# Walk-behind vacuum glazing robot

**Who and why**
- Glazing contractors and hire firms set panes too heavy for hands, where a crane can't reach.
- They need a wheeled, battery-powered lifter that one operator walks with. It grips a pane by vacuum, carries it and sets it in its frame.

**Load and reach**
- Rated load: 1000 kg close in; 500 kg at full reach or with the pane turned side-on; 300 kg overhead.
- Glass face at least 1.0 m ahead of the front wheels with 1000 kg, and 2.1 m with 500 kg.
- Overhead panes to 4.0 m.
- At least 80 mm of fine sideways placing without steering.
- Stable on level ground with 1.25 times the rated load.

**Getting there**
- Passes a doorway 1200 mm wide and 2000 mm high with all its equipment aboard.
- Complete mass 1920 kg, so that it shares a 2000 kg tail-lift with its operator.
- At least 3.5 km/h on level concrete.

**Power and site**
- 24 V, at most 4400 W installed. Charges from a 110 V, 16 A site socket.
- Works in rain and dust.

**Safety**
- EN 13155: two vacuum circuits, either of which alone holds twice the load, and a warning when vacuum fades.
- Hire customers change often, so overload must be detected by the machine.

**Business**
- 60 a year. Works cost aim: €40,000.
- Our works has machine tools, assembly bays, a paint line, welding, presses, saws and profile cutting. Foundries, forges, moulders, platers, and hydraulic and electrical wholesalers deliver within weeks.

**Design reasoning**

**What the brief asks of the structure**

With the boom level and in, the glass is 1.366 m ahead of the front axle. 1000 kg there tips with 13.4 kN m; 1.25 times that is 16.8 kN m. With the boom out, 500 kg at 2.596 m gives 12.7 kN m, and the boom's own weight moves forward too. I estimate the machine at 2180 kg, so 31.2 kN rests on three wheels with a full pane.

**Carrying a pane ahead of the wheels**

1. *Counterweight, not legs under the load.* Forward legs would save ballast, but they hit the wall that the pane is going into. I use two front wheels, one driven and steered rear wheel, and ballast behind. Twenty-four hanging plates weigh about 700 kg at 1.55 m, which is 10.6 kN m. Five fixed blocks fill spare room in hull, column and tail beam.
2. *A telescopic boom.* A fixed boom long enough for 2.1 m would put 1000 kg at 2.31 m from the axle, where 1.21 m is asked for, and nearly double the tipping moment. A folding boom needs two joints driven together to push a pane straight. The telescope has 1230 mm of stroke.
3. *Inner tube 100 x 100 x 10, S355.* Fully out, 500 kg acts 2.26 m ahead of the front wear pads: 4905 N × 2.26 m / 91 cm³ = 122 MPa, before the boom's own weight. Acetal pads guide it at the mouth, and four sliders on a square core at the tail, so both ends resist the twist of a side-on pane.

**Raising, pushing and tilting**

4. *Two lift cylinders, 70 mm bore.* The telescope cylinder fills the centre line under the boom, so the lift goes either side. The lever is shortest at 55°, 256 mm: 9.81 kN × 1.87 m / 0.256 m = 72 kN, or about 83 kN with boom and head. That is 108 bar; the relief is at 180.
5. *Telescope 63/45.* Its push is relieved at 90 bar, 28 kN. Even a plain 45 mm rod over the full 2718 mm buckles only at 56 kN.
6. *Tilt 80/32.* The worst place is the head right down with the boom at 55°: the arm is 90 mm and the pane alone takes about 164 bar of the 200 available.
7. *One 3 kW power pack for all four axes.* The 1.2 kW wheel drive and four 40 W vacuum pumps leave about 3 kW of the 4400 W, so the axes share one pump through valves.

**Placing the last centimetres**

8. *The chassis slides on its axle.* A slide at the head would add mass where it costs most ballast. The axle is one 60 mm bar in bronze bushes, with 50 mm of travel each way. Friction at 0.15 is 4.7 kN; the cylinder gives 8.7 kN at 100 bar. At full shift one wheel carries 17.5 kN, and its 35 mm bearing seat sees 17.5 kN × 50 mm / 4209 mm³ = 208 MPa, so the axle is 42CrMo4.
9. *Slew, pitch and rotation by hand.* Powered joints would add cost and weight at the nose. Plungers and pins lock them. The slew knuckle is welded right through to its barrel over 35 x 105 mm: 9810 N × 663 mm / 64,300 mm³ = 101 MPa from the pane.
10. *Two outriggers.* A side-on pane loads the machine sideways. They swing out by hand and their rollers just clear the floor. With 8.6 kN on its roller a 60 x 50 x 8 tube would reach about 300 MPa, so it is 60 x 60 x 8: 8.6 kN × 592 mm / 22,700 mm³ = 224 MPa.

**Holding glass when something fails**

11. *Six pads on the bar, four more on two plug-in arms.* At 0.75 bar a pad holds π/4 × 0.337² m² × 75 kPa × 0.6 = 4.0 kN along the glass. One circuit's three pads hold 12.0 kN, against 11.8 kN for twice 600 kg; five hold twice 1000 kg, if dry glass grips at 0.6. Ten fixed pads would be too large for small panes. The arms stow upright in sockets.
12. *Separate pumps, tank, filter and relay for each circuit.* The release valve moves only with its knob pulled up.
13. *The valve controller weighs the pane* from lift pressure, stroke and boom angle. Two switches in the head choose the chart. At 110% it blocks travel and every powered move that raises the moment.

**Travel**

14. *A bought 1.2 kW wheel drive, 300 mm wheel.* Its rated 150 N m gives 1.0 kN; rolling at 2% needs 0.62 kN with a full pane. The tiller turns it on two 32009 taper bearings.

**Hoses that must follow**

15. An energy chain carries tilt oil, vacuum and the head switches' lead along the telescope. Lift hoses have a bow of slack. The motor cable lies most of a turn round the steering tube, which gives ±90°.

**Making**

- Chassis, boom plates, head plates and weights: laser-cut plate, but the 35 mm knuckle and 50 mm lift ears are flame-cut. At 60 a year, casting patterns don't pay. Most load-bearing plates are S355, covers and ballast S235.
- Fixed ballast: flame-cut from 85 mm plate.
- Booms, bars and sleeves: sawn tube. The main bar is hot-finished, 60 x 60 x 8.
- Pins, hubs and bushes: turned. Bush seats and pin holes are finished after welding, before coating.
- Hood, mudguards and tiller skins: cut and bent sheet.
- Wear pads and sliders: milled acetal.
- Bought: cylinders, wheel drive, power pack, valves, pumps, pads, batteries, controls.

**Assembly and service**

1. Weld floor, back wall and lift lugs first, and ream their pin holes in line while the sides are open. Complete and paint the chassis.
2. Fit side-shift cylinder, axle, hubs, outriggers and wheels, then drive and tiller.
3. Install power pack, tanks, valves, pumps, batteries and control tray.
4. Slide in the inner boom, fit its rear sliders from behind, and pin boom and cylinders.
5. Build up the head, then hoses, leads and covers.
6. Hang the weights and saw their spacers to suit.

For service, lids unscrew, the column has a hatch to its hose nuts, and the wear pads are shimmed through the mouth once the inner boom is drawn out.

**Check against the brief**

The model that follows lacks the slew latch and the ballast sensing named below; both hold up its release, and so do the tests of dry and wet grip.

- 1000, 500 and 300 kg: missed at the top rating: until the slew latch is built, the chart stays at 500 kg. Fitted arms count as load, about 26 kg each, which would leave about 950 kg for glass. With them on, the latch built and the 0.6 grip proved, the chart allows 1000 + 2 × 26 = 1052 kg, which leaves stability at 1.47 / 1.052, about 1.4. Strength is to be load-tested, and so is tilt at its shortest arm, where glass and arms take 1.052 × 164 = 173 bar of the 200 before the head's own weight.
- Reach: met, 1.16 m and 2.39 m.
- Overhead: met, 4.78 m with the boom out at 55°.
- Sideways placing: missed without steering, though the travel is 100 mm. The rear wheel doesn't roll sideways unless it is turned, so full travel skews the pane by 100 / 1645, or 3.5°. The wheel must be set across and driven at the shift's pace; will the buyer accept that? How straight the pane then moves is to be tested.
- Stability: to be tested. I estimate 1.47 times the tipping moment close in and 1.28 extended, boom level.
- Doorway: met, 1032 mm over the stowed arms' handles and about 1690 mm high, boom right down and pads upright. The main bar then clears the floor by only 33 mm.
- Mass: missed, about 2180 kg against 1920. Stability took the difference. The hanging weights must ride separately on the tail-lift. That leaves 1480 kg; will the buyer accept two lifts, and two people for the 35 kg plates? With the weights off, 1.47 × 13.4 − 10.6 = 9.1 kN m stands against a full pane's 13.4, so the valve controller must refuse panes until it senses both stacks complete. That is missed: a sensor for each stack that a missing inner plate can't fool, its mount and its lead are still to be worked out.
- Speed: met by gearing, 3.96 km/h; to be tested loaded.
- Power: not shown. Pump motor, wheel drive, vacuum pumps, valve coils, gauge and alarm are rated at 3000 + 1200 + 160 + 30 + 4 = 4394 W, which leaves 6 W for the contactor coil, wheel brake, receiver, controllers and the slew latch named below. Their ratings must be added, and a smaller pump motor chosen if, as is likely, the total passes 4400 W. The battery supplies more, because the pump motor draws 165 A.
- Charging: met. The 24 V 30 A charger has a 110 V input and gives at most 28.8 V × 30 A = 0.86 kW; its 16 A site plug can supply 1.76 kW.
- EN 13155: two circuits and alarm are there; the holding margin is 2% and rests on friction, so it is to be tested. The 0.6 is my assumption for dry glass; handbooks give about 0.5, at which each circuit holds twice only 510 kg on six pads and 850 kg on ten. Unless 0.6 is measured, the dry chart must come down to those loads or the pads must grow. Wet, handbooks give 0.2 to 0.3, which would take two to three times the pads. Until dry glass is confirmed on the handset, the chart stays at what each circuit holds twice at 0.2: 3 × 1.34 kN / 2 = 2.0 kN, or 200 kg, on six pads, and 340 kg on ten. The fitted arms count in the 340, which leaves 340 − 52 = 288 kg for wet glass. Wet grip is still to be measured.
- Overload: detected, to be tested. Slew is manual, so the machine can warn but can't stop someone swinging a heavy pane: that is missed. A solenoid latch on the slew plunger must do that, freed by the valve controller only up to 500 kg and while the pump rests, so that the two never draw together. The chart may pass 500 kg only while the latch reports the plunger home in its hole. How the latch blocks the bolt, its seat on the fork and its lead across the slew joint are still to be worked out.
- Rain and dust: drains, wipers and seals fitted; to be tested. Panes must be wiped dry under the pads for their full load; whether rain then creeps in is to be tested too. On glass that stays wet the 1000, 500 and 300 kg ratings are all missed: is wiping every pane acceptable to the buyer, or must the pads grow?
- Cost: not costed. Welded plate, manual head joints and one power pack serve it, but bought parts, material and works hours at 60 a year must still be added up against the €40,000.
- Other weak spots: tilt has little pressure in reserve at its shortest arm. With the head's own weight, glass and arms need about 185 of the 200 bar; if the load test shows that hose losses eat the rest, the cylinder needs a larger bore.

design.py (build123d, millimetres) builds the pieces and their assembly, and ends with product, the parts list, where each made piece names the folder of its shop programs. Its other words: bodies: what moves as one, the first standing still; joins: how the copies of a body hold; joints: a tree, each at 0 in the pose drawn; stops: copies that meet at the end of a range; loops: pins that close a linkage; rolls: how it runs on the floor; cables: drawn only; order: each copy with the way it comes from, and how far; show: about six seconds of the product at work; along: threaded on before the wire is fixed; carries: the load of its use; yearly: how many are made in a year; spec: the ratings, loads, sizes and flows of such a product; drives: what moves each axis; tools: tool points with their payload. Part 1 of 6:

FILE: design.py
"""Glazing robot. x runs rearward from the front axle; the machine's left is -y."""
from math import atan2, cos, degrees, dist, radians, sin, tan

from build123d import *


LEFT, RIGHT = SIDES = (-1, 1)
PLAY = 0.08  # comes off a shaft that runs or slides
TIGHT = 0.04  # comes off the seat of a bearing's cup
DOWEL_GRIP = 0.03  # comes off the reamed hole of a dowel
PRESS, BUSH_SHRINK = 0.09, 0.06  # goes onto what is pressed in; a bush's bore is turned this much over, and closes as it goes in
NOSE_BUSH_SHRINK = 0.13  # the levers, pressed on over these bushes, close the hub by a further 0.07
FORK_PLAY = 1  # between a welded fork and what turns in it
SLIP = 0.3  # goes onto a cut hole that takes a welded round
PITCH = {3: 0.5, 5: 0.8, 6: 1, 8: 1.25, 10: 1.5, 12: 1.75, 16: 2, 24: 2, 27: 2}  # M24 x 2 and M27 x 2 are the large plungers' threads
CLEAR = {3: 3.2, 5: 5.5, 6: 6.6, 8: 9, 10: 11, 12: 13.5, 16: 17, 20: 20.5}
FINE = 1.5  # pitch of ports, lock nuts and the small plungers
G_QUARTER, G_PITCH = 13.2, 1.337  # G1/4, ISO 228
NIPPLE_M, STOP_D = 6, 12  # grease nipples and stop dowels

# Chassis
WALL_T, LID_T = 10, 3
FLOOR_Z, FLOOR_T = 95, 15
FLOOR_TOP = FLOOR_Z + FLOOR_T
DRAIN_D, HULL_DRAIN_X, POCKET_DRAIN = 20, 965, (730, 340)  # behind the batteries, and in the overhang of each side box
HULL_Y, HULL_END, HULL_TOP = 250, 1395, 200
BODY_X, BODY_Y, BODY_Z = 315, 385, 245
INSIDE_X, INSIDE_Y, POCKET_Z = BODY_X + WALL_T, BODY_Y - WALL_T, BODY_Z + WALL_T
DECK_Z, STEP_X, STEP_Z, STEP_FOOT = 580, 975, 635, 560
UNDER_DECK, UNDER_STEP = DECK_Z - LID_T, STEP_Z - LID_T
KEEL_Y, KEEL_T, KEEL_TOP = 183, 12, 450
NOSE_X, NOSE_Y, NOSE_Z, NOSE_R = -192, KEEL_Y + KEEL_T, 120, 92
NOSE_FLOOR_T, STRIP_H, STRIP_T, STRIP_SCREWS = 6, 50, 6, (-150, -50, 50, 150)
HOOD = [BODY_X - 1 - NOSE_X - NOSE_R, (-90, NOSE_R), UNDER_DECK - NOSE_R - NOSE_Z]
GUARD = [70, (-33, 100), 125, (-32, 120), 225]
GUARD_TIP, GUARD_RISE, GUARD_W = (-197, 392), 33, 195
GUARD_TOP = GUARD_TIP[1] + GUARD[0] * sin(radians(GUARD_RISE)) + GUARD[1][1] * (1 - cos(radians(GUARD_RISE)))
GUARD_SCREWS, GUARD_DROP, GUARD_TAB_T = (-60, 20), 22, 5
EYES, EYE_D, EYE_HOLE = ((352, DECK_Z + 30), (1268, STEP_Z + 28)), 50, 30
TAB, TAB_T = 30, 8
TAB_Y, DECK_TABS, STEP_TABS = INSIDE_Y - TAB / 2, (500, 920), (1030, 1210)
WELL, WELL_Y = (1060, 1262), 170
PIVOT, LEAN = (1525, 1155), 14
COLUMN_W, COLUMN_Y, COLUMN_T = 95, 46, 12  # half depth, inner half width, side plate
COLUMN_OUT = COLUMN_Y + COLUMN_T
PORT_S, PORT_XS, FRONT_PORT_S, FRONT_PORTS, PORT_D = -200, (-63, -21, 21, 63), -230, (-22, 22), 16
BANJO_STUD, INNER_GLAND_S, HATCH_GLANDS = 26, -170, (-17, 17)
HATCH_S, HATCH, HATCH_T, HATCH_SCREWS = -195, (76, 120, 15), 6, (30, 71)  # the hand hole behind the ports
COLUMN_SCREWS = ((60, -275), (-65, -250), (-60, -545))
GLAND_AT, RECEIVER_S, RECEIVER_SCREWS, BRACKET_SCREWS = (-20, -476), -350, (-85, 85), (-18, 18)
HOSE_WINDOW_Z, DRIVE_LEAD_Z, BULKHEAD_WINDOW_Z = 545, 370, 440
# Cable ways as width, height and corner radius; each is lined with edge trim
BACK_WINDOW, BULKHEAD_WINDOW, SHELF_WINDOW, COLUMN_SLOT, PLATE_SLOT, TILLER_SLOT = (84, 130, 15), (300, 230, 30), (110, 90, 20), (64, 50, 15), (80, 30, 14), (46, 20, 9)
TRIM_T, TRIM_LIP = 1.5, 3
TAIL_W, TAIL_H, TAIL_T, TAIL_Z, TAIL_END, TAIL_CAP_T = 120, 200, 6, 530, 1845, 5
LOOP_D, LOOP_R, LOOP_LEG, LOOP_Z = 10, 30, 25, 610

# Ballast
RODS, ROD_D, ROD_Y = (1395, 1755), 35, 410
WEIGHT_T, WEIGHT_TOP, WEIGHT_END, WEIGHT_GAP = 22, 620, 1862, 28
INNER_WEIGHTS, INNER_WEIGHT_Z, OUTER_WEIGHTS, OUTER_WEIGHT_Z = 7, 393, 5, 265  # a side; 25 and 35 kg each
INNER_LEG_X = 1450  # ahead of the drive plate the inner weights reach as low as the outer ones
BALLAST_T, HULL_BALLAST, COLUMN_BALLAST_TOP, BALLAST_GAP = 85, (180, 170), 335, 4  # fixed ballast in hull, column and tail beam
STACK_Y = TAIL_W / 2 + (INNER_WEIGHTS + OUTER_WEIGHTS) * WEIGHT_T
SPACER_D, SPACER_L, LYNCH_D, LYNCH_HEAD, RING_WIRE, RING_AT = 50, 64, 8, 12, 3.5, (8, 3)
STACK_PLAY = 4  # each spacer is sawn to suit its twelve painted plates, to leave this much before the lynch pin; its set screw holds it up to them
LYNCH_Y = STACK_Y + SPACER_L + STACK_PLAY + LYNCH_HEAD / 2

# Front axle and side shift
TYRE_D, TYRE_W, TRACK_OUT, TYRE_LUGS, RIM_D = 420, 150, 480, 20, 262
AXLE_Z, AXLE_D, SHIFT = TYRE_D / 2, 60, 50
AXLE_BOW = 0.12  # goes onto the bore of its bushes, so that the axle still slides when the load bends it
HOUSING_D, HOUSING_Y, HOUSING_L, HOUSING_FLANGE, HOUSING_PCD = 86, 170, 65, 12, 110
HUB_Y, HUB_L, HUB_FACE, HUB_NOSE, HUB_PCD, HUB_BOLTS, RIM_T = 345, 125, 425, 80, 140, 5, 6
HUB_BEARING, INNER_BEARING_Y, OUTER_BEARING_Y = (35, 62, 18), 355, 414  # 32007
SEAL_D, AXLE_END, NUT_M, NUT_H, NUT_WASHER_T = 45, 462, 24, 12, 4
AXLE_GREASE_Y, AXLE_FLANGE_T, WIPER_T, STUD_OUT = 216, 3, 7, 22
SHIFT_X, SHIFT_SCREW, LUG_Y, LUG_T, LUG_R, SHIFT_L, SHIFT_ROD = 125, 30, 60, 30, 55, 175, 22

# Outriggers
RIG_AT, RIG_CANT, RIG_DROOP = (275, 320, 197), 8, 3
RIG_W, RIG_H, RIG_ROOT, RIG_L, RIG_CAP_T = 60, 60, 45, 550, 8
RIG_WALL, RIG_R, RIG_BEVEL = 8, 12, 7  # hot-finished, and welded through to the head: 224 MPa with 8.6 kN on the roller
RIG_LUG_T, RIG_LUG_Z, RIG_LOCK_R = 12, 31, 42
RIG_STOP = -(RIG_W + STOP_D) / 2
ROLLER_D, ROLLER_W, ROLLER_COLLAR = 120, 60, 4
STUB_L = RIG_CAP_T + ROLLER_COLLAR + ROLLER_W + 1

# Drive and steering
STEER_X, DRIVE_D, DRIVE_W = 1645, 300, 105
PLATE_Z, PLATE_T, PLATE_D, DRIVE_SCREW, LEAD_HOLE = 320, 15, 370, 100, (20, -148)
STEER_BEARING, STEER_TUBE_D, STEER_TUBE_Z, STEER_TUBE_L = (45, 75, 20), 90, 362, 278  # 32009
STEER_SEAL_T, STEER_SEAL_ROOM, STEER_GREASE_Z = 8, 10, 410
STEER_LOW, STEER_TOP = STEER_TUBE_Z + STEER_SEAL_ROOM, STEER_TUBE_Z + STEER_TUBE_L
STEER_STOP_R, STEER_STOP_D, STEER_STOP_Z, STEER_FOOT_D = 75, 25, 378, 55
LOCKNUT_M, LOCKNUT_H = 40, 9  # KM8
TILLER_Z, TILLER_W, TILLER_H, TILLER_HUB, TILLER_T, STEM_D, STEM_TOP = 667, 50, 70, 60, 5, 30, 785
TILLER_RISE, TILLER_LOW_R, TILLER_HIGH_R, TILLER_FLATS = 70, 135, 50, (15, 208, 30)
TILLER_SCREWS, TILLER_SCREW_IN, TILLER_LEAD = (-12, 12), 15, Location((75, 48), 25)
SENSOR_D, SENSOR_SET_Z, SENSOR_SCREW = 10, STEM_TOP - 7, 24
SENSOR_GUARD_X, SENSOR_GUARD_TOP, SENSOR_GUARD_W = STEER_X - 19, 924, 15
BRACKET_Z, BRACKET_T, BRACKET_W, BRACKET_R, BRACKET_REACH, BRACKET_UP = 790, 6, 90, 8, 52, 50

# Pins
PIN_D, LIFT_PIN_D, NOSE_PIN_D, PIVOT_PIN_D, SLEW_PIN_D, SPINDLE_D, HEAD_PIN_D = 25, 30, 40, 50, 35, 55, 30
AXLE_SEAT, PIVOT_SEAT, NOSE_SEAT, SLEW_SEAT, SPINDLE_SEAT, PIVOT_BOSS_D = 70, 60, 48, 42, 63, 80
WASHER_D, WASHER_T, BIG_WASHER_D, BIG_WASHER_T = 42, 6, 66, 8
FLANGE_T = 1.5

# Boom, along it (u) and across it (v) from the pivot
BOOM_ANGLE, BOOM_RANGE, STROKE = 20, (-12, 55), 1230
BOOM_V, OUTER, OUTER_T, OUTER_FRONT, OUTER_END = 165, 120, 5, -1837, 98
BOOM_TOP, BOOM_Y = BOOM_V + OUTER / 2, OUTER / 2
COLLAR, COLLAR_L, MOUTH = 140, 66, -1900  # the outer tube's end is dressed to enter the collar
MOUTH_RING, MOUTH_OPENING, MOUTH_T = 146, 107, 12
WEAR_PAD, WEAR_PAD_T, WEAR_SCREWS, SHIM_T = (80, 50), 8.7, (-25, 25), 1  # greased; shims set 0.3 of play a side
INSERT_D, INSERT_L = 7, 5  # M6; the pad can wear 3 before it is shimmed or changed
WEAR_PAD_U = (MOUTH + MOUTH_T + OUTER_FRONT) / 2
INNER, INNER_T, INNER_R, INNER_FRONT, INNER_END, INNER_END_T = 100, 10, 15, -1920, -40, 12  # hot-finished
SLIDER_CORE, SLIDER_CORE_R, SLIDERS, SLIDER_T, SLIDER_PLAY = 80, 8, 4, 25, 0.4  # milled to suit the measured bore of each outer tube
SLIDER_U, SLIDER_L, SEAM_R, SEAM_DEPTH = INNER_END + INNER_END_T, SLIDERS * SLIDER_T, 10, 2
WEB_T, DOUBLER_T, WEB_HOLES = 10, 15, ((-636, 55, 60), (-432, 45, 70), (-212, 40, 85))
WEB_OUT = BOOM_Y + WEB_T
FLAG_T, FLAG_SCREW = 8, (-44, 25)
LIFT_TOP, LIFT_BASE, LIFT_Y, LIFT_GAP, LIFT_LUG_T = (-535, 142), (1175, 440), 120, 40, 15
EAR_W, EAR_Y, LIFT_PIN_HEAD = 50, 162, 9
TELE_BASE, TELE_TIP = (-332, 48), (-1820, 48)
PIPE_D, PIPE_Y, PIPE_VS, PIPE_FRONT, PIPE_ENDS = 12, 80, (181, 207), -1640, {LEFT: -150, RIGHT: -480}
CLAMP_US, CLAMP_BASE_T, CLAMP_H = {LEFT: (-1585, -1095, -235), RIGHT: (-1585, -1095)}, 8, 24
CAP_SCREWS, CAP_LIP = (-30, 30), 40
CHEEK_T, NOSE_PIN, TILT_BASE, NOSE_PLATE_T = 20, (-2072, 170), (-1100, 424), 25
CHEEK_OUT = INNER / 2 + CHEEK_T
COUPLING_AT, COUPLING_SCREWS, CLIP_AT = (-1820, 305), (-14, 14), (-1455, 311)
CHAIN_W, CHAIN_H, CHAIN_R, CHAIN_FIXED, CHAIN_TURN, CHAIN_MOVING, CHAIN_SCREWS, CHAIN_EYE = 90, 44, 76, -1745, -768, -945, (-18, 18), 40
TIE_U, TIE_V, TIE_L, TIE_T = -1140, 348, 220, 8

# Release valve, on the boom: a sleeve valve for each vacuum circuit, both moved by one yoke
RELEASE_U, RELEASE, RELEASE_GRIP = -112, (100, 84, 42), 37
RELEASE_SCREWS = [(a * 38, b * 34) for a in SIDES for b in SIDES]
RELEASE_Y, RELEASE_Z, RELEASE_PIPE_D, RELEASE_COLLAR, RELEASE_SLEEVE_L = 20, 16, 14, 7, 53
RELEASE_ELBOWS, RELEASE_TAIL_Y, RELEASE_TAIL_Z = (162, 140), 95, -30
RELEASE_TRAVEL, KNOB_X, KNOB_PIN, KNOB_SEAT, KNOB_PULL, LOCK_RAIL_T = 12, 98, 6, 14, 8, 8
RELEASE_SLEEVE_X = RELEASE[0] / 2 + RELEASE_COLLAR

# Cylinders: outside, bore, rod, barrel length, closed length, stroke, pin
LIFT = dict(outside=80, bore=70, rod=40, length=650, closed=765, stroke=485, pin=LIFT_PIN_D)
TELE = dict(outside=73, bore=63, rod=45, length=1415, closed=TELE_BASE[0] - TELE_TIP[0], stroke=STROKE, pin=PIN_D)
TILT = dict(outside=90, bore=80, rod=32, length=690, closed=755, stroke=543, pin=PIN_D)  # the piston is the tilt's stop, and lands before the rod reaches the knuckle
BARREL_FOOT, BORE_FOOT, PISTON_H, EYE_L = 50, 65, 30, 62

# Head, from the nose pin
HEAD_ANGLE, TILT_RANGE = 1.5, (-72, 55)
LEVER_Y, LEVER_T, LEVER_PIN, LEVER_LOCK, LEVER_R = 18, 20, (42, 307), (-92, -5), 122
LEVER_OUT, LEVER_HUB_D, LEVER_HUB_L, KNUCKLE_T = LEVER_Y + LEVER_T, 60, 96, 35
KNUCKLE_R, OVERHEAD_STEP, KNUCKLE_STOP_R, KNUCKLE_STOP_AT = 58, 53, 52, -70
KNUCKLE_FOOT = -114  # the neck runs straight, and is welded down nearly the whole barrel
KNUCKLE_BEVEL = 16  # from both faces, to a land of 3
SLEW_X, SPINDLE_Z, SLEW_D, SLEW_L, SLEW_LOCK_R, INDEX_T = -188, -57, 64, 120, 58, 12
SLEW_STOP_R, PITCH_STOP_R, HEAD_STOP_D = 88, 55, 16
FORK_H, FORK_T, FORK_Y, FORK_FRONT = 128, 15, 35, -465
FORK_TOP, FORK_BOTTOM = SPINDLE_Z + FORK_H / 2, SPINDLE_Z - FORK_H / 2
FORK_WINDOW_X, FORK_WINDOW = -135, (110, 34, 16)
SLEW_INDEX_T, FORK_TIE_X, FORK_TIE_T = 15, (-137, -40), 12  # the slew bolt goes through the index plate into the tie under it
SLEW_INDEX_Z = FORK_TOP - FORK_PLAY - SLEW_INDEX_T
SWITCH_M, SWITCH_PITCH, SWITCH_L, SWITCH_SUNK = 8, 1, 28, 0.3  # the limiter's two inductive switches
SLEW_SWITCH_R, SLEW_SWITCH_AT, SLEW_INDEX_REAR, HOLE_SWITCH = 52, 35, 52, (18, -74)
PITCH_X, PITCH_LOCK_R, PITCH_STEP, PITCH_LOCK_D = -430, 100, 28, 16
YOKE_Y, YOKE_T, YOKE_FRONT, YOKE_WEB_X = 51, 15, -576, -545
YOKE_OUT = YOKE_Y + YOKE_T
DISC_D, NOTCHES, NOTCH_R = 250, 8, 111
BAR_X, BAR, BAR_T, BAR_R, BAR_END, BAR_HOLES = -632, 60, 8, 12, 800, (*range(265, 716, 75), 775)
BAR_FACE_HOLES, EXTENSION_HOLES = ((710, 17), (745, 9)), BAR_HOLES[-2:]
BAR_HUB_D, BAR_HUB_L, BAR_DISC_D, RIB_T, HOLDER_R, HOLDER_T, HOLDER_L = 76, 90, 240, 8, 130, 15, 42
BAR_STRAP_L, BAR_STRAP_W, BAR_STRAP_D, BAR_STRAP_T = 300, 52, 110, 12
BAR_ROOT, BAR_HUB_X = BAR_HUB_D / 2 + RIB_T, BAR_X + BAR / 2 + INDEX_T
SLEEVE_T = 4.5
SLEEVE, SLEEVE_L, ARM, PAD_SLEEVE, PAD_SLEEVE_L, CLAMP_BOSS_L, CLAMP_Z = 70, 110, 45, 55, 80, 14, -28
ARM_X = -(SLEEVE + ARM) / 2
ARM_L, ARM_HOLES, LONG_ARM_L, LONG_ARM_HOLES = 740, (140, 220, 300), 1000, (125, 225, 325, 425)
TOP_ARM, LOW_ARM, TOP_PADS, LOW_PADS, SPARE_PADS = 640, -565, 220, 220, 325
INNER_PADS, INNER_OFFSET = (340, -265), 15
BOSS_D, BOSS_L, BOSS_X = 30, 75, -105
PAD_D, PAD_X, PAD_DISC_D, PAD_PORT_R, PAD_GROOVES, MANIFOLD_T = 345, -187, 215, 65, 24, 30
PAD_OFFSET = (PAD_SLEEVE + BOSS_D) / 2
SOCKET_X, SOCKET_Z, SOCKET_TOP, SOCKET_PLATE_T = 795, 370, 573, 6
SOCKET_SCREWS = ((-73, 550), (73, 550), (-73, 492), (73, 492), (0, 325))
SOCKET_Y = BODY_Y + SOCKET_PLATE_T + SLEEVE / 2
SPARE_FOOT, SPARE_TOP, SPARE_ARM_Z, STEM_T = 530, 1500, 1250, 5
# The bar's bore is 44 square and 55.6 across its corners, and 42.4 and 53.3 at the standard's limits; the spigot's corners are turned off to pass it
SPIGOT, SPIGOT_CORNERS, SPIGOT_TIP, SPIGOT_LEAD = BAR - 2 * BAR_T - 2, 51, 36, 20
SPIGOT_IN, SOCKET_LINER_L = 80, 155  # SPIGOT_IN: its length in the stem
HANDLE_D, HANDLE_R, HANDLE_OUT, HANDLE_L, HANDLE_Z = 10, 15, 55, 115, 1375
SLEW_PLUNGER = dict(thread=27, grip=15, height=50, pin=20, out=28, pull=28, seat=2)
PLUNGER = dict(thread=24, grip=15, height=50, pin=16, out=16, pull=16, seat=-13)
RIG_PLUNGER = dict(thread=16, grip=RIG_LUG_T, height=22, pin=10, out=12, pull=13, seat=-10)
LOCK_PLAY, EXTENSION_PIN_D = 0.5, 10

# Equipment
BATTERY, BATTERY_X, BATTERY_Y, STRAP_X, STRAP_T = (560, 125, 316), 630, 62.5, 510, 8
BATTERY_TOP, POST_X, POST_Y, POST_H = FLOOR_TOP + BATTERY[2], 40 - BATTERY[0] / 2, 25, 14
SHELF_Z, SHELF_T, SHELF_X, SHELF_HOLE, PACK_X, PACK_SCREW = 290, 8, -150, (235, -110), 100, 115
WALL_UNIT_Y, WALL_UNIT_ZS, KEY_AT, INLET_AT, INLET_SCREWS = 260, (412, 527), (332, 540), (-335, 460), (-28, 28)
TRAY_X, TRAY_Y, TRAY_T, TRAY_SCREWS = (570, 965), 340, 6, (600, 935)
TRAY_TOP = KEEL_TOP + TRAY_T
TRAY_UNITS = {"Traction controller": (860, 0, 75, 170, 48), "Main contactor": (728, 110, 38, 56, 58), "Fuse block": (640, 10, 45, 90, 32)}  # x, y, screws at -+y, length, height
BOARD_AT, BOARD, BOARD_T, BOARD_SCREW, STANDOFF_H = (690, -115), (130, 100), 2, (60, 45), 6
BOARD_SOCKETS = {"circuit 1": (-40, 38), "circuit 2": (-2, 38), "watch": (36, 38), "release": (40.2, 9), "supply": (36, -20)}  # keyed
BOARD_SOCKET_H = 10
FILTER_L, TEE_SWITCH, TEE_GAUGE, TEE_L, TEE_HALF = 63, 22, 46, 69, 12
SENSOR_PORTS, BOOM_SENSOR_AT = [(-54, s * 22, 110) for s in SIDES], (-46, 0, 66)  # on a lift cylinder and on the telescope's
BLOCK_AT, BLOCK, BLOCK_PORTS, BLOCK_SCREWS, VAC_PORT, VAC_BORE = (740, 300), (130, 40, 30), (-35, 30), ((-12, -13), (4, 13)), 12, 7
TANK_AT, TANK_D, TANK_L, TANK_CAP_T, TANK_FOOT_T, TANK_SCREW, TANK_PORT = (730, 272), 140, 380, 8, 8, 218, 40
PUMP_X, PUMP_YS, PUMP_SCREW, PUMP_FOOT_T = 1085, (258, 336), 78, 6
STOP_AT, ALARM_S, ALARM_TAIL = (340, 606), -520, 22
ISOLATOR_AT, ISOLATOR_BODY, ISOLATOR_DEPTH, ISOLATOR_SCREWS, ISOLATOR_STUD = (-330, 604), (44, 34), 40, (-31, 31), 12
SPOOL_X, SPOOL_PITCH, SPOOL_TOP, HAND_LEVER_L, HAND_LEVER_SLOT = 425, 38, 572, 62, (34, 10)
SPOOL_YS = [WALL_UNIT_Y + SPOOL_PITCH * (k - 1.5) for k in range(4)]
HANDSET_AT, HANDSET = (948, -200), (50, 170, 36)
DISPLAY_AT, DISPLAY, DISPLAY_SCREW, DISPLAY_PORTS = (530, -60), (150, 180), 80, ((30, 0), (-10, -45), (-10, 45))
CHARGER_AT, CHARGER, CHARGER_TURN, PLUG_AT = (800, -97), (250, 320, 250), -10, (345, -10)
CHARGER_GLANDS, CHARGER_GLAND_L, INLET_H = ((-74, 160), (74, 160), (74, 190)), 22, 96

# Frames
X, Y, Z = Vector(1, 0, 0), Vector(0, 1, 0), Vector(0, 0, 1)
WORLD = Location()
COLUMN = Location((PIVOT[0], 0, PIVOT[1]), (0, LEAN, 0))
BOOM = Location((PIVOT[0], 0, PIVOT[1]), (0, BOOM_ANGLE, 0))
HEAD = BOOM * Location((NOSE_PIN[0], 0, NOSE_PIN[1]), (0, HEAD_ANGLE - BOOM_ANGLE, 0))
FRAME = HEAD * Pos(BAR_X, 0, SPINDLE_Z)
STEER = Pos(STEER_X, 0, 0)
RIG = {s: Location((RIG_AT[0], s * RIG_AT[1], RIG_AT[2]), (-s * RIG_CANT, 0, 0)) for s in SIDES}
RIG_TUBE = {s: RIG[s] * Location((RIG_ROOT, 0, 0), (0, RIG_DROOP, 0)) for s in SIDES}
TILLER = STEER * Pos(TILLER_HUB / 2, 0, TILLER_Z)
TILLER_ARCS = TILLER_LOW_R + TILLER_HIGH_R + TILLER_H
TILLER_END = (TILLER_FLATS[0] + TILLER_FLATS[2] + TILLER_ARCS * sin(radians(TILLER_RISE)) + TILLER_FLATS[1] * cos(radians(TILLER_RISE)),
              TILLER_H / 2 + TILLER_ARCS * (1 - cos(radians(TILLER_RISE))) + TILLER_FLATS[1] * sin(radians(TILLER_RISE)))
GRIP = TILLER * Pos(TILLER_END[0], 0, TILLER_END[1])


def column_x(z, offset):
    """Where a line that runs with the column, offset behind its axis, is at height z."""
    return PIVOT[0] - (PIVOT[1] - z) * tan(radians(LEAN)) + offset / cos(radians(LEAN))


def column_s(z, offset):
    """How far along the column from the pivot that line is at height z."""
    return (z - PIVOT[1] + offset * sin(radians(LEAN))) / cos(radians(LEAN))


BACK_IN = -COLUMN_W - WALL_T
TAIL_X = column_x(TAIL_Z, COLUMN_W)
BRACKET_TIP = STEER_X + BRACKET_REACH
BRACKET = [BRACKET_TIP - column_x(BRACKET_Z, COLUMN_W), (90 + LEAN, BRACKET_R), BRACKET_UP]
BRACKET[0] -= (BRACKET_R + BRACKET_T) * tan(radians(90 + LEAN) / 2)
BRACKET_SCREW_S = column_s(BRACKET_Z, COLUMN_W) + 52
HATCH_HOLES = [(a * HATCH_SCREWS[0], b * HATCH_SCREWS[1]) for a in SIDES for b in SIDES]
BOOM_CAP = [CAP_LIP, (-90, LID_T), OUTER - LID_T]


# Sketch helpers

def outline(*corners):
    """A face through corners (x, y) or (x, y, radius)."""
    points, ends = [Vector(c[0], c[1]) for c in corners], []
    for i, (corner, p) in enumerate(zip(corners, points)):
        back, on = (points[i - 1] - p).normalized(), (points[(i + 1) % len(points)] - p).normalized()
        half, r = radians(back.get_angle(on)) / 2, corner[2] if len(corner) > 2 else 0
        ends.append((p + back * (r / tan(half)), p + (back + on).normalized() * (r / sin(half) - r), p + on * (r / tan(half))) if r else (p,))
    edges = [Edge.make_three_point_arc(*e) for e in ends if len(e) > 1]
    edges += [Edge.make_line(a[-1], b[0]) for a, b in zip(ends, ends[1:] + ends) if (a[-1] - b[0]).length > 1e-6]
    face = Face(Wire.combine(edges)[0])
    return face if face.normal_at().Z > 0 else -face


def strip(legs, t):
    """The section of a bent strip. legs: flat lengths and (angle, inside radius) in turn; the underside starts along +x."""
    here, under, over, edges = Location(), Vector(), Vector(0, t), []
    for leg in legs:
        if isinstance(leg, tuple):
            centre = Pos(0, leg[1] + t if leg[0] > 0 else -leg[1])
            half, end = (here * centre * Rot(Z=leg[0] * k) * centre.inverse() for k in (0.5, 1))
            edges += [Edge.make_three_point_arc(*(spot(f, p) for f in (here, half, end))) for p in (under, over)]
        else:
            end = here * Pos(leg, 0)
            edges += [Edge.make_line(spot(here, p), spot(end, p)) for p in (under, over)]
        here = end
    face = Face(Wire.combine(edges + [Edge.make_line(spot(f, under), spot(f, over)) for f in (Location(), here)])[0])
    return face if face.normal_at().Z > 0 else -face


def stepped(outside, bore=(), lead=1.0):
    """The half section of a turned piece from z = 0. outside, bore: (diameter, length) in turn; corners that stand out get a lead-in."""
    def side(steps, way):
        points, z = [], 0
        for i, (d, length) in enumerate(steps):
            before, after = (lead if not 0 <= k < len(steps) else min(lead, max(0, way * (d - steps[k][0]) / 4)) for k in (i - 1, i + 1))
            points += [(d / 2 - way * before, z), (d / 2, z + before), (d / 2, z + length - after), (d / 2 - way * after, z + length)]
            z += length
        return list(dict.fromkeys(points))
    outer = side(outside, 1)
    return outline(*outer, *reversed(side(bore, -1) if bore else [(0, 0), (0, outer[-1][1])]))


def spot(frame, *point):
    """A point of a frame, in the machine's coordinates."""
    return (frame * Pos(Vector(*point))).position


def axes(x=0, y=0, z=0, way=Z, x_way=None):
    """A frame at a point, with its z along way."""
    return Location(Plane((x, y, z), x_way or (Y if abs(way.X) > 0.9 else X), way))


def holes(d, *points):
    """Round holes in the sketch."""
    with Locations(*points):
        Circle(d / 2, mode=Mode.SUBTRACT)


def window(x, y, w, h, r):
    """A rounded opening in the sketch."""
    with Locations((x, y)):
        RectangleRounded(w, h, r, mode=Mode.SUBTRACT)


def ring(d, count, start=0):
    """Points evenly round a circle."""
    return [(d / 2 * cos(radians(start + 360 * i / count)), d / 2 * sin(radians(start + 360 * i / count))) for i in range(count)]


def square(half):
    """The four corners of a square pattern."""
    return [(a * half, b * half) for a in SIDES for b in SIDES]


FROM_BASE = (Align.CENTER, Align.CENTER, Align.MIN)
FROM_TOP = (Align.CENTER, Align.CENTER, Align.MAX)


def drill(d, depth, *frames):
    """Holes that go in against each frame's z."""
    with Locations(*frames):
        Cylinder(d / 2, depth, align=FROM_TOP, mode=Mode.SUBTRACT)


def tapped(d, depth, *frames):
    """Blind tapped holes, with the drilled core three pitches deeper."""
    drill(d, depth, *frames)
    drill(round(d - PITCH[d] + 0.01, 1), depth + 3 * PITCH[d], *frames)


def countersunk(d, frame):
    """The seat of an ISO 10642 screw."""
    with Locations(frame):
        Cone(d / 2, 1.12 * d, 0.62 * d, align=FROM_TOP, mode=Mode.SUBTRACT)


def boss(d, length, *frames):
    """Rounds that stand on each frame."""
    with Locations(*frames):
        Cylinder(d / 2, length, align=FROM_BASE)


def block(xs, ys, zs, mode=Mode.ADD):
    """A box between limits."""
    with Locations(tuple(sum(v) / 2 for v in (xs, ys, zs))):
        Box(*(abs(b - a) for a, b in (xs, ys, zs)), mode=mode)


def hexagon(across, z0, z1, mode=Mode.ADD):
    """A hexagon about z."""
    extrude(Pos(0, 0, z0) * outline(*ring(across / cos(radians(30)), 6)), z1 - z0, mode=mode)


def weld_bevels(x, way, leg, t):
    """Bevels both faces of a plate t thick at 45 degrees, along its edge at x; way: the side of that edge where the metal lies."""
    with BuildSketch(Plane.XZ) as wedges:
        for z, inward in ((0, leg), (t, -leg)):
            add(outline((x, z), (x + way * leg, z), (x, z + inward)))
    extrude(wedges.sketch, 200, both=True, mode=Mode.SUBTRACT)


def plate(w, h, t, d=0, points=(), r=0):
    """A rectangular plate about its middle, with holes of one size."""
    with BuildPart() as part:
        with BuildSketch():
            RectangleRounded(w, h, r) if r else Rectangle(w, h)
            if points:
                holes(d, *points)
        extrude(amount=t)
    return part.part


def hollow_section(w, h, wall, r=None):
    """A hollow section; cold-formed, unless its corner radius is given."""
    r = r or 2 * wall
    with BuildSketch() as sketch:
        RectangleRounded(w, h, r)
        RectangleRounded(w - 2 * wall, h - 2 * wall, r - wall, mode=Mode.SUBTRACT)
    return sketch.sketch


def tube(w, wall, length, d=0, frames=(), r=None):
    """A square tube up z, drilled through at frames on its faces."""
    with BuildPart() as part:
        extrude(hollow_section(w, w, wall, r), length)
        if frames:
            drill(d, w, *frames)
    return part.part


def turned(outside, bore=(), lead=1.0):
    """A stepped round piece up z."""
    with BuildPart() as part:
        with BuildSketch(Plane.XZ):
            add(stepped(outside, bore, lead))
        revolve(axis=Axis.Z)
    return part.part


def pipe(d, wall, length):
    """A round tube up z."""
    with BuildPart() as part:
        with BuildSketch():
            Circle(d / 2)
            Circle(d / 2 - wall, mode=Mode.SUBTRACT)
        extrude(amount=length)
    return part.part


def folded(legs, t, width):
    """A bent strip, centred across y."""
    with BuildPart() as part:
        with BuildSketch(Plane.XZ):
            add(strip(legs, t))
        extrude(amount=width / 2, both=True)
    return part.part


def bush(bore, seat, length, flange, flange_t=FLANGE_T, shrink=BUSH_SHRINK):
    """A flanged bronze bush; the flange is at z = 0."""
    return turned([(flange, flange_t), (seat + PRESS, length)], [(bore + shrink, flange_t + length)], 0.5)


def grease_port(d, z):
    """The place on a round piece where grease goes in."""
    return axes(-d / 2, 0, z, -X)


def bush_housing(d, seat, length, hole=NIPPLE_M):
    """A tube for two bushes, with a grease hole between them."""
    with BuildPart() as part:
        add(turned([(d, length)], [(seat, length)]))
        drill(hole, d / 2, grease_port(d, length / 2))
    return part.part


def arc_slot(r, start, sweep, d):
    """A slot in which a stop dowel swings about the origin."""
    with BuildSketch() as slot:
        with BuildLine(mode=Mode.PRIVATE) as swing:
            CenterArc((0, 0), r, start, sweep)
        SlotArc(swing.wire(), d + SLIP)
    return slot.sketch


def pin(d, length, thread=8):
    """A pivot pin, tapped at both ends for its keeper washers."""
    with BuildPart() as part:
        add(turned([(d - PLAY, length)]))
        tapped(thread, 2.5 * thread, axes(z=length), axes(way=-Z))
    return part.part


def keeper_washer(d, t, thread):
    with BuildPart() as part:
        with BuildSketch(Plane.XZ):
            add(outline((CLEAR[thread] / 2, 0), (d / 2, 0), (d / 2, t - 1), (d / 2 - 1, t), (CLEAR[thread] / 2, t)))
        revolve(axis=Axis.Z)
        countersunk(thread, axes(z=t))
    return part.part


# Chassis

def make_floor():
    drains = HULL_DRAIN_X, column_x(FLOOR_TOP, -COLUMN_W) + DRAIN_D / 2  # the column drains between the back wall and its ballast
    return plate(HULL_END - BODY_X, 2 * HULL_Y, FLOOR_T, DRAIN_D, [(x - (BODY_X + HULL_END) / 2, 0) for x in drains])


def make_keel():
    with BuildPart() as part:
        with BuildSketch():
            add(outline((NOSE_X, NOSE_Z), (BODY_X, NOSE_Z), (BODY_X, FLOOR_TOP), (column_x(FLOOR_TOP, BACK_IN), FLOOR_TOP),
                        (column_x(390, BACK_IN), 390), (1060, 390, 30), (1000, KEEL_TOP, 30), (INSIDE_X, KEEL_TOP, 15),
                        (INSIDE_X, UNDER_DECK), (NOSE_X, UNDER_DECK, NOSE_R)))
            holes(HOUSING_D, (0, AXLE_Z))
            holes(10, *[(x, AXLE_Z + z) for x, z in ring(HOUSING_PCD, 4, 45)])
            holes(CLEAR[10], *[(SHIFT_X + x, AXLE_Z + z) for x, z in square(SHIFT_SCREW)])
            holes(8, *[(x, GUARD_TOP - GUARD_DROP) for x in GUARD_SCREWS])
        extrude(amount=KEEL_T)
        tapped(6, 14, *[axes(x, KEEL_TOP, KEEL_T / 2, Y) for x in TRAY_SCREWS])
    return part.part


def make_bulkhead():
    with BuildPart() as part:
        with BuildSketch():
            add(outline((-KEEL_Y, FLOOR_TOP), (KEEL_Y, FLOOR_TOP), (KEEL_Y, UNDER_DECK), (-KEEL_Y, UNDER_DECK)))
            window(0, BULKHEAD_WINDOW_Z, *BULKHEAD_WINDOW)
        extrude(amount=WALL_T)
    return part.part


def front_wall(side):
    with BuildPart() as part:
        with BuildSketch():
            add(outline(*[(side * y, z) for y, z in ((NOSE_Y, FLOOR_TOP), (HULL_Y, FLOOR_TOP), (HULL_Y, BODY_Z), (INSIDE_Y, BODY_Z),
                                                     (INSIDE_Y, UNDER_DECK), (NOSE_Y, UNDER_DECK))]))
            holes(CLEAR[8], *[(side * WALL_UNIT_Y, z) for z in WALL_UNIT_ZS])
            if side == RIGHT:
                holes(CLEAR[20], KEY_AT)
            else:
                holes(28, INLET_AT)
                holes(6, *[(INLET_AT[0], INLET_AT[1] + z) for z in INLET_SCREWS])
        extrude(amount=WALL_T)
    return part.part


def make_left_front_wall():
    return front_wall(LEFT)


def make_right_front_wall():
    return front_wall(RIGHT)


def make_side_wall():
    with BuildPart() as part:
        with BuildSketch():
            add(outline((BODY_X, BODY_Z), (column_x(BODY_Z, -COLUMN_W), BODY_Z), (column_x(STEP_Z, -COLUMN_W), STEP_Z),
                        (STEP_X, STEP_Z), (STEP_X, DECK_Z), (BODY_X, DECK_Z)))
            for x, z in EYES:
                add(outline((x - EYE_D / 2, z - 40), (x + EYE_D / 2, z - 40), (x + EYE_D / 2, z + EYE_D / 2, EYE_D / 2), (x - EYE_D / 2, z + EYE_D / 2, EYE_D / 2)))
            holes(EYE_HOLE, *EYES)
            holes(10, *[(SOCKET_X + x, z) for x, z in SOCKET_SCREWS])
        extrude(amount=WALL_T)
    return part.part


def make_pocket_floor():
    end = column_x(BODY_Z, BACK_IN)
    with BuildPart() as part:
        with BuildSketch():
            add(outline((INSIDE_X, NOSE_Y), (end, NOSE_Y), (end, INSIDE_Y), (INSIDE_X, INSIDE_Y)))
            holes(8, *[(TANK_AT[0] + s * TANK_SCREW, TANK_AT[1]) for s in SIDES])
            holes(6, *[(PUMP_X + s * PUMP_SCREW, y) for s in SIDES for y in PUMP_YS])
            holes(DRAIN_D, POCKET_DRAIN)
        extrude(amount=WALL_T)
    return part.part


def make_hull_side():
    with BuildPart() as part:
        with BuildSketch():
            add(outline((INSIDE_X, FLOOR_TOP), (HULL_END, FLOOR_TOP), (HULL_END, HULL_TOP), (column_x(HULL_TOP, BACK_IN), HULL_TOP),
                        (column_x(BODY_Z, BACK_IN), BODY_Z), (INSIDE_X, BODY_Z)))
        extrude(amount=WALL_T)
    return part.part


def make_hull_end():
    return plate(2 * (HULL_Y - WALL_T), HULL_TOP - FLOOR_TOP, WALL_T)


def make_hull_top():
    return plate(HULL_END - column_x(HULL_TOP + WALL_T, -COLUMN_W), HULL_Y - COLUMN_OUT, WALL_T)


def make_back_wall():
    foot, waist, top = column_s(FLOOR_TOP, -COLUMN_W), column_s(BODY_Z, -COLUMN_W), column_s(UNDER_STEP, BACK_IN)
    half = [(HULL_Y - WALL_T, foot), (HULL_Y - WALL_T, waist), (INSIDE_Y, waist), (INSIDE_Y, top)]
    with BuildPart() as part:
        with BuildSketch():
            add(outline(*half, *[(-y, s) for y, s in reversed(half)]))
            window(0, column_s(HOSE_WINDOW_Z, BACK_IN), *BACK_WINDOW)
        extrude(amount=WALL_T)
    return part.part


def make_step_wall():
    with BuildPart() as part:
        with BuildSketch():
            add(outline((-INSIDE_Y, STEP_FOOT), (INSIDE_Y, STEP_FOOT), (INSIDE_Y, UNDER_STEP), (-INSIDE_Y, UNDER_STEP)))
            holes(CLEAR[20], STOP_AT)
            with Locations(ISOLATOR_AT):
                SlotOverall(*[size + 1 for size in ISOLATOR_BODY], mode=Mode.SUBTRACT)
            holes(6, *[(ISOLATOR_AT[0] + y, ISOLATOR_AT[1]) for y in ISOLATOR_SCREWS])
        extrude(amount=WALL_T)
    return part.part


def make_lid_ledge():  # stitch welded
    return plate(2 * (INSIDE_Y - TAB), UNDER_DECK - STEP_FOOT, TAB_T)


def make_tab():
    return plate(TAB, TAB, TAB_T, 6, [(0, 0)])


def make_nose_floor():
    return plate(BODY_X - NOSE_X - WALL_T, 2 * KEEL_Y, NOSE_FLOOR_T)


def make_nose_bar():
    return plate(2 * KEEL_Y, STRIP_H, WALL_T, 8, [(y, 0) for y in STRIP_SCREWS])


def make_shelf():
    with BuildPart() as part:
        with BuildSketch():
            add(outline((SHELF_X, -KEEL_Y), (BODY_X, -KEEL_Y), (BODY_X, KEEL_Y), (SHELF_X, KEEL_Y)))
            holes(8, *[(PACK_X, s * PACK_SCREW) for s in SIDES])
            window(*SHELF_HOLE, *SHELF_WINDOW)
            holes(24, (0, LUG_Y + LUG_T / 2))
        extrude(amount=SHELF_T)
    return part.part


def make_battery_frame():
    w, h = BATTERY[0] + 1, 2 * BATTERY_Y + BATTERY[1] + 1
    with BuildPart() as part:
        with BuildSketch():
            RectangleRounded(w + 30, h + 30, 10)
            Rectangle(w, h, mode=Mode.SUBTRACT)
        extrude(amount=WALL_T)
    return part.part


def make_battery_strap():
    return plate(40, 2 * KEEL_Y - 4, STRAP_T, CLEAR[6], [(0, s * (KEEL_Y - TAB / 2)) for s in SIDES], 5)


def make_lift_lug():
    x, z = LIFT_BASE
    with BuildPart() as part:
        with BuildSketch():
            add(outline((1010, FLOOR_TOP), (column_x(FLOOR_TOP, BACK_IN), FLOOR_TOP), (column_x(z + 38, BACK_IN), z + 38), (x - 30, z + 38, 38)))
            holes(LIFT_PIN_D, LIFT_BASE)
        extrude(amount=LIFT_LUG_T)
    return part.part


def make_column_side():
    rod = spot(COLUMN.inverse(), RODS[0], 0, TAIL_Z)
    with BuildPart() as part:
        with BuildSketch():
            add(outline(*[(s * COLUMN_W, column_s(FLOOR_TOP, s * COLUMN_W)) for s in SIDES], (COLUMN_W, COLUMN_W, COLUMN_W), (-COLUMN_W, COLUMN_W, COLUMN_W)))
            holes(PIVOT_BOSS_D + SLIP, (0, 0))
            holes(ROD_D + SLIP, (rod.X, rod.Z))
            holes(PORT_D, GLAND_AT, *[(x, PORT_S) for x in PORT_XS])
        extrude(amount=COLUMN_T)
        tapped(5, 7.5, *[axes(x, s, 0, -Z) for x, s in COLUMN_SCREWS])
    return part.part


def make_column_front():
    foot = column_s(UNDER_STEP, BACK_IN) - 15
    with BuildPart() as part:
        with BuildSketch():
            add(outline((-COLUMN_Y, foot), (COLUMN_Y, foot), (COLUMN_Y, 0), (-COLUMN_Y, 0)))
            holes(PORT_D, (0, INNER_GLAND_S), *[(y, FRONT_PORT_S) for y in FRONT_PORTS])
            holes(6, *[(0, RECEIVER_S + s) for s in RECEIVER_SCREWS])
            holes(24, (0, RECEIVER_S))
            holes(20, (0, ALARM_S))
        extrude(amount=WALL_T)
    return part.part


def make_column_back():
    foot = column_s(FLOOR_TOP, COLUMN_W)
    with BuildPart() as part:
        with BuildSketch():
            add(outline((-COLUMN_Y, foot), (COLUMN_Y, foot), (COLUMN_Y, 0), (-COLUMN_Y, 0)))
            holes(8, *[(y, BRACKET_SCREW_S) for y in BRACKET_SCREWS])
            window(0, HATCH_S, *HATCH)
            holes(6, *[(y, HATCH_S + s) for y, s in HATCH_HOLES])
            window(0, column_s(DRIVE_LEAD_Z, COLUMN_W), *COLUMN_SLOT)
        extrude(amount=WALL_T)
    return part.part


def make_column_hatch():
    with BuildPart() as part:
        with BuildSketch():
            RectangleRounded(2 * COLUMN_Y, 2 * HATCH_SCREWS[1] + 22, 8)
            holes(CLEAR[6], *HATCH_HOLES)
            holes(PORT_D, *[(y, INNER_GLAND_S - HATCH_S) for y in HATCH_GLANDS])
        extrude(amount=HATCH_T)
    return part.part


def make_pivot_boss():  # its welds are dressed flush
    return bush_housing(PIVOT_BOSS_D, PIVOT_SEAT, 2 * COLUMN_OUT)


def make_tail_beam():
    length = TAIL_END - TAIL_X
    with BuildPart() as part:
        extrude(Plane.YZ.offset(-40) * hollow_section(TAIL_W, TAIL_H, TAIL_T), length + 40)
        split(bisect_by=Plane.YZ.rotated((0, LEAN, 0)))
        drill(STEER_TUBE_D + SLIP, TAIL_H, axes(STEER_X - TAIL_X, 0, TAIL_H / 2))
        drill(ROD_D + SLIP, TAIL_W, axes(RODS[1] - TAIL_X, TAIL_W / 2, 0, Y))
    return part.part


def make_tail_cap():
    return plate(TAIL_W - 4, TAIL_H - 4, TAIL_CAP_T, r=10)


def u_rod(d, half, height, r):
    """A round bar bent to a U whose legs start on y = 0."""
    with BuildPart() as part:
        with BuildLine():
            Line((-half, 0), (-half, height - r))
            RadiusArc((-half, height - r), (r - half, height), r)
            if half > r:
                Line((r - half, height), (half - r, height))
            RadiusArc((half - r, height), (half, height - r), r)
            Line((half, height - r), (half, 0))
        with BuildSketch(Plane((-half, 0, 0), z_dir=Y)):
            Circle(d / 2)
        sweep()
    return part.part


def make_tow_loop():
    return u_rod(LOOP_D, LOOP_R, LOOP_LEG + LOOP_R, LOOP_R)


def make_ballast_rod():
    with BuildPart() as part:
        Cylinder(ROD_D / 2, 2 * ROD_Y)
        drill(LYNCH_D + 0.2, ROD_D, *[axes(0, ROD_D / 2, s * LYNCH_Y, Y) for s in SIDES])
    return part.part

def weight(*foot):
    """A ballast plate; foot: the corners of its lower edge, behind the front one."""
    front = -COLUMN_W + WEIGHT_GAP
    corners = [(column_x(OUTER_WEIGHT_Z, front), OUTER_WEIGHT_Z), *foot, (WEIGHT_END, WEIGHT_TOP), (column_x(WEIGHT_TOP, front), WEIGHT_TOP)]
    with BuildPart() as part:
        with BuildSketch():
            add(outline(*[(x, z, 18) for x, z in corners]))
            holes(ROD_D + 1, *[(x, TAIL_Z) for x in RODS])
            with Locations((1568, WEIGHT_TOP - 28)):
                SlotOverall(155, 26, mode=Mode.SUBTRACT)
        extrude(amount=WEIGHT_T)
    return part.part


def make_inner_weight():
    return weight((INNER_LEG_X, OUTER_WEIGHT_Z), (INNER_LEG_X, INNER_WEIGHT_Z), (WEIGHT_END, INNER_WEIGHT_Z))


def make_outer_weight():
    return weight((WEIGHT_END, OUTER_WEIGHT_Z))


def make_weight_spacer():
    with BuildPart() as part:
        add(pipe(SPACER_D, (SPACER_D - ROD_D - 1) / 2, SPACER_L))
        drill(8, SPACER_D / 2, axes(-SPACER_D / 2, 0, SPACER_L / 2, -X))
    return part.part


def slab(*corners):
    """A block of ballast, flame-cut from thick plate."""
    with BuildPart() as part:
        with BuildSketch():
            add(outline(*corners))
        extrude(amount=BALLAST_T)
    return part.part


TAIL_FLOOR, TAIL_ROOF = TAIL_Z - TAIL_H / 2 + TAIL_T, TAIL_Z + TAIL_H / 2 - TAIL_T - BALLAST_GAP


def make_hull_ballast():
    return plate(*HULL_BALLAST, BALLAST_T)


def make_column_ballast():
    front, rear = 2 * BALLAST_GAP - COLUMN_W, COLUMN_W - WALL_T - BALLAST_GAP
    return slab(*[(column_x(z, offset), z) for z, offset in ((FLOOR_TOP, front), (FLOOR_TOP, rear), (COLUMN_BALLAST_TOP, rear), (COLUMN_BALLAST_TOP, front))])


def make_beam_ballast():
    front, rear = COLUMN_W + 2 * BALLAST_GAP, STEER_X - STEER_TUBE_D / 2 - BALLAST_GAP
    return slab((column_x(TAIL_FLOOR, front), TAIL_FLOOR), (rear, TAIL_FLOOR), (rear, TAIL_ROOF), (column_x(TAIL_ROOF, front), TAIL_ROOF))


def make_tail_ballast():  # notched for the rear ballast rod
    front, rear, r = STEER_X + STEER_TUBE_D / 2 + BALLAST_GAP, TAIL_END - 2 * BALLAST_GAP, ROD_D / 2 + BALLAST_GAP
    return slab((front, TAIL_FLOOR), (rear, TAIL_FLOOR), (rear, TAIL_ROOF), (front, TAIL_ROOF),
                (front, TAIL_Z + r), (RODS[1] + r, TAIL_Z + r, r), (RODS[1] + r, TAIL_Z - r, r), (front, TAIL_Z - r))


def make_hood():
    front = HOOD[0] + NOSE_R + LID_T
    with BuildPart() as part:
        add(folded(HOOD, LID_T, 2 * NOSE_Y))
        drill(CLEAR[8], LID_T, *[axes(front, y, NOSE_Z + STRIP_H / 2 - UNDER_DECK, X) for y in STRIP_SCREWS])
    return part.part


def make_nose_strip():
    return plate(2 * NOSE_Y - 20, STRIP_H, STRIP_T, CLEAR[8], [(y, 0) for y in STRIP_SCREWS], 3)


def make_left_mudguard():
    with BuildPart() as part:
        add(folded(GUARD, LID_T, GUARD_W))
        fillet(part.edges().filter_by(Axis.Z).group_by(Axis.X)[0].sort_by(Axis.Y)[0], 25)
    return part.part


def make_right_mudguard():
    with BuildPart() as part:
        add(make_left_mudguard())
        mirror(about=Plane.XZ, mode=Mode.REPLACE)
    return part.part


def make_mudguard_tab():
    return plate(120, 2 * GUARD_DROP, GUARD_TAB_T, CLEAR[8], [(x - sum(GUARD_SCREWS) / 2, 0) for x in GUARD_SCREWS])


def make_deck_lid():
    y = INSIDE_Y - 1
    with BuildPart() as part:
        with BuildSketch():
            add(outline((BODY_X, -y, 2), (STEP_X - 1, -y, 2), (STEP_X - 1, y, 2), (BODY_X, y, 2)))
            holes(CLEAR[6], *[(x, s * TAB_Y) for x in DECK_TABS for s in SIDES])
            with Locations(*[(SPOOL_X, y) for y in SPOOL_YS]):
                SlotOverall(*HAND_LEVER_SLOT, mode=Mode.SUBTRACT)
            window(*DISPLAY_AT, DISPLAY[0] - 38, DISPLAY[1] - 38, 5)
            holes(CLEAR[6], *[(DISPLAY_AT[0], DISPLAY_AT[1] + s * DISPLAY_SCREW) for s in SIDES])
        extrude(amount=LID_T)
    return part.part


def make_step_lid():
    end, y = column_x(UNDER_STEP, -COLUMN_W) - 1, INSIDE_Y - 1
    with BuildPart() as part:
        with BuildSketch():
            add(outline((STEP_X, 0.5), (WELL[0], 0.5), (WELL[0], WELL_Y, 35), (WELL[1], WELL_Y, 35), (WELL[1], 0.5), (end, 0.5), (end, y, 2), (STEP_X, y, 2)))
            holes(CLEAR[6], *[(x, TAB_Y) for x in STEP_TABS])
        extrude(amount=LID_T)
    return part.part


def make_socket_plate():
    half = [(25, 303, 15), (95, 470, 30), (95, SOCKET_TOP, 12)]
    with BuildPart() as part:
        with BuildSketch():
            add(outline(*half, *[(-x, z, r) for x, z, r in reversed(half)]))
            holes(CLEAR[10], *SOCKET_SCREWS)
        extrude(amount=SOCKET_PLATE_T)
    return part.part


def make_socket():
    return tube(SLEEVE, SLEEVE_T, SOCKET_TOP - SOCKET_Z)


def make_socket_liner():  # guides the stowed spigot
    return tube(BAR, BAR_T, SOCKET_LINER_L, r=BAR_R)


def make_socket_floor():
    return plate(SLEEVE - 2, SLEEVE - 2, 5, 14, [(0, 0)], 7)


# Front axle

def make_axle():
    land = OUTER_BEARING_Y + HUB_BEARING[2] - 3
    end = [(SEAL_D, 20), (HUB_BEARING[0], land - INNER_BEARING_Y), (NUT_M, AXLE_END - land)]
    with BuildPart() as part:
        add(turned([*reversed(end), (AXLE_D - PLAY, 2 * (INNER_BEARING_Y - 20)), *end]))
        drill(STOP_D - DOWEL_GRIP, AXLE_D, axes(0, AXLE_D / 2, AXLE_END + LUG_Y + LUG_T / 2, Y))
    return part.part


def make_axle_housing():
    spigot = NOSE_Y - HOUSING_Y
    with BuildPart() as part:
        add(turned([(HOUSING_D - PLAY, spigot), (134, HOUSING_FLANGE), (HOUSING_D, HOUSING_L - spigot - HOUSING_FLANGE)], [(AXLE_SEAT, HOUSING_L)]))
        drill(NIPPLE_M, HOUSING_D / 2, grease_port(HOUSING_D, AXLE_GREASE_Y - HOUSING_Y))
        drill(CLEAR[10], HOUSING_FLANGE, *[axes(x, y, spigot + HOUSING_FLANGE) for x, y in ring(HOUSING_PCD, 4, 45)])
    return part.part


def make_axle_bush():
    with BuildPart() as part:
        add(bush(AXLE_D + AXLE_BOW, AXLE_SEAT, HOUSING_L - WIPER_T - 1, 80, AXLE_FLANGE_T))
        drill(NIPPLE_M, AXLE_SEAT / 2, grease_port(AXLE_SEAT + 2, AXLE_GREASE_Y - HOUSING_Y + AXLE_FLANGE_T))
    return part.part


def make_shift_lug():
    with BuildPart() as part:
        with BuildSketch():
            add(outline((-LUG_R, -LUG_R, 35), (45, -LUG_R, 30), (SHIFT_X + 35, -30, 25), (SHIFT_X + 35, 30, 25), (45, LUG_R, 30), (-LUG_R, LUG_R, 35)))
            holes(AXLE_D, (0, 0))
            holes(CLEAR[16], (SHIFT_X, 0))
        extrude(amount=LUG_T)
        drill(STOP_D, 2 * LUG_R, axes(0, LUG_R, LUG_T / 2, Y))
    return part.part


def make_hub():
    flange = HUB_FACE - HUB_Y
    inner, outer = INNER_BEARING_Y + HUB_BEARING[2] - HUB_Y, OUTER_BEARING_Y - HUB_Y
    with BuildPart() as part:
        add(turned([(90, flange - 15), (HUB_PCD + 30, 15), (HUB_NOSE - PLAY, HUB_L - flange)],
                   [(HUB_BEARING[1] - TIGHT, inner), (55, outer - inner), (HUB_BEARING[1] - TIGHT, HUB_L - outer)]))
        drill(12, 15, *[axes(x, y, flange) for x, y in ring(HUB_PCD, HUB_BOLTS)])
    return part.part


def make_hub_cap():
    return turned([(HUB_BEARING[1] - TIGHT + PRESS, 6), (70, 4), (24, 5)], lead=0.5)
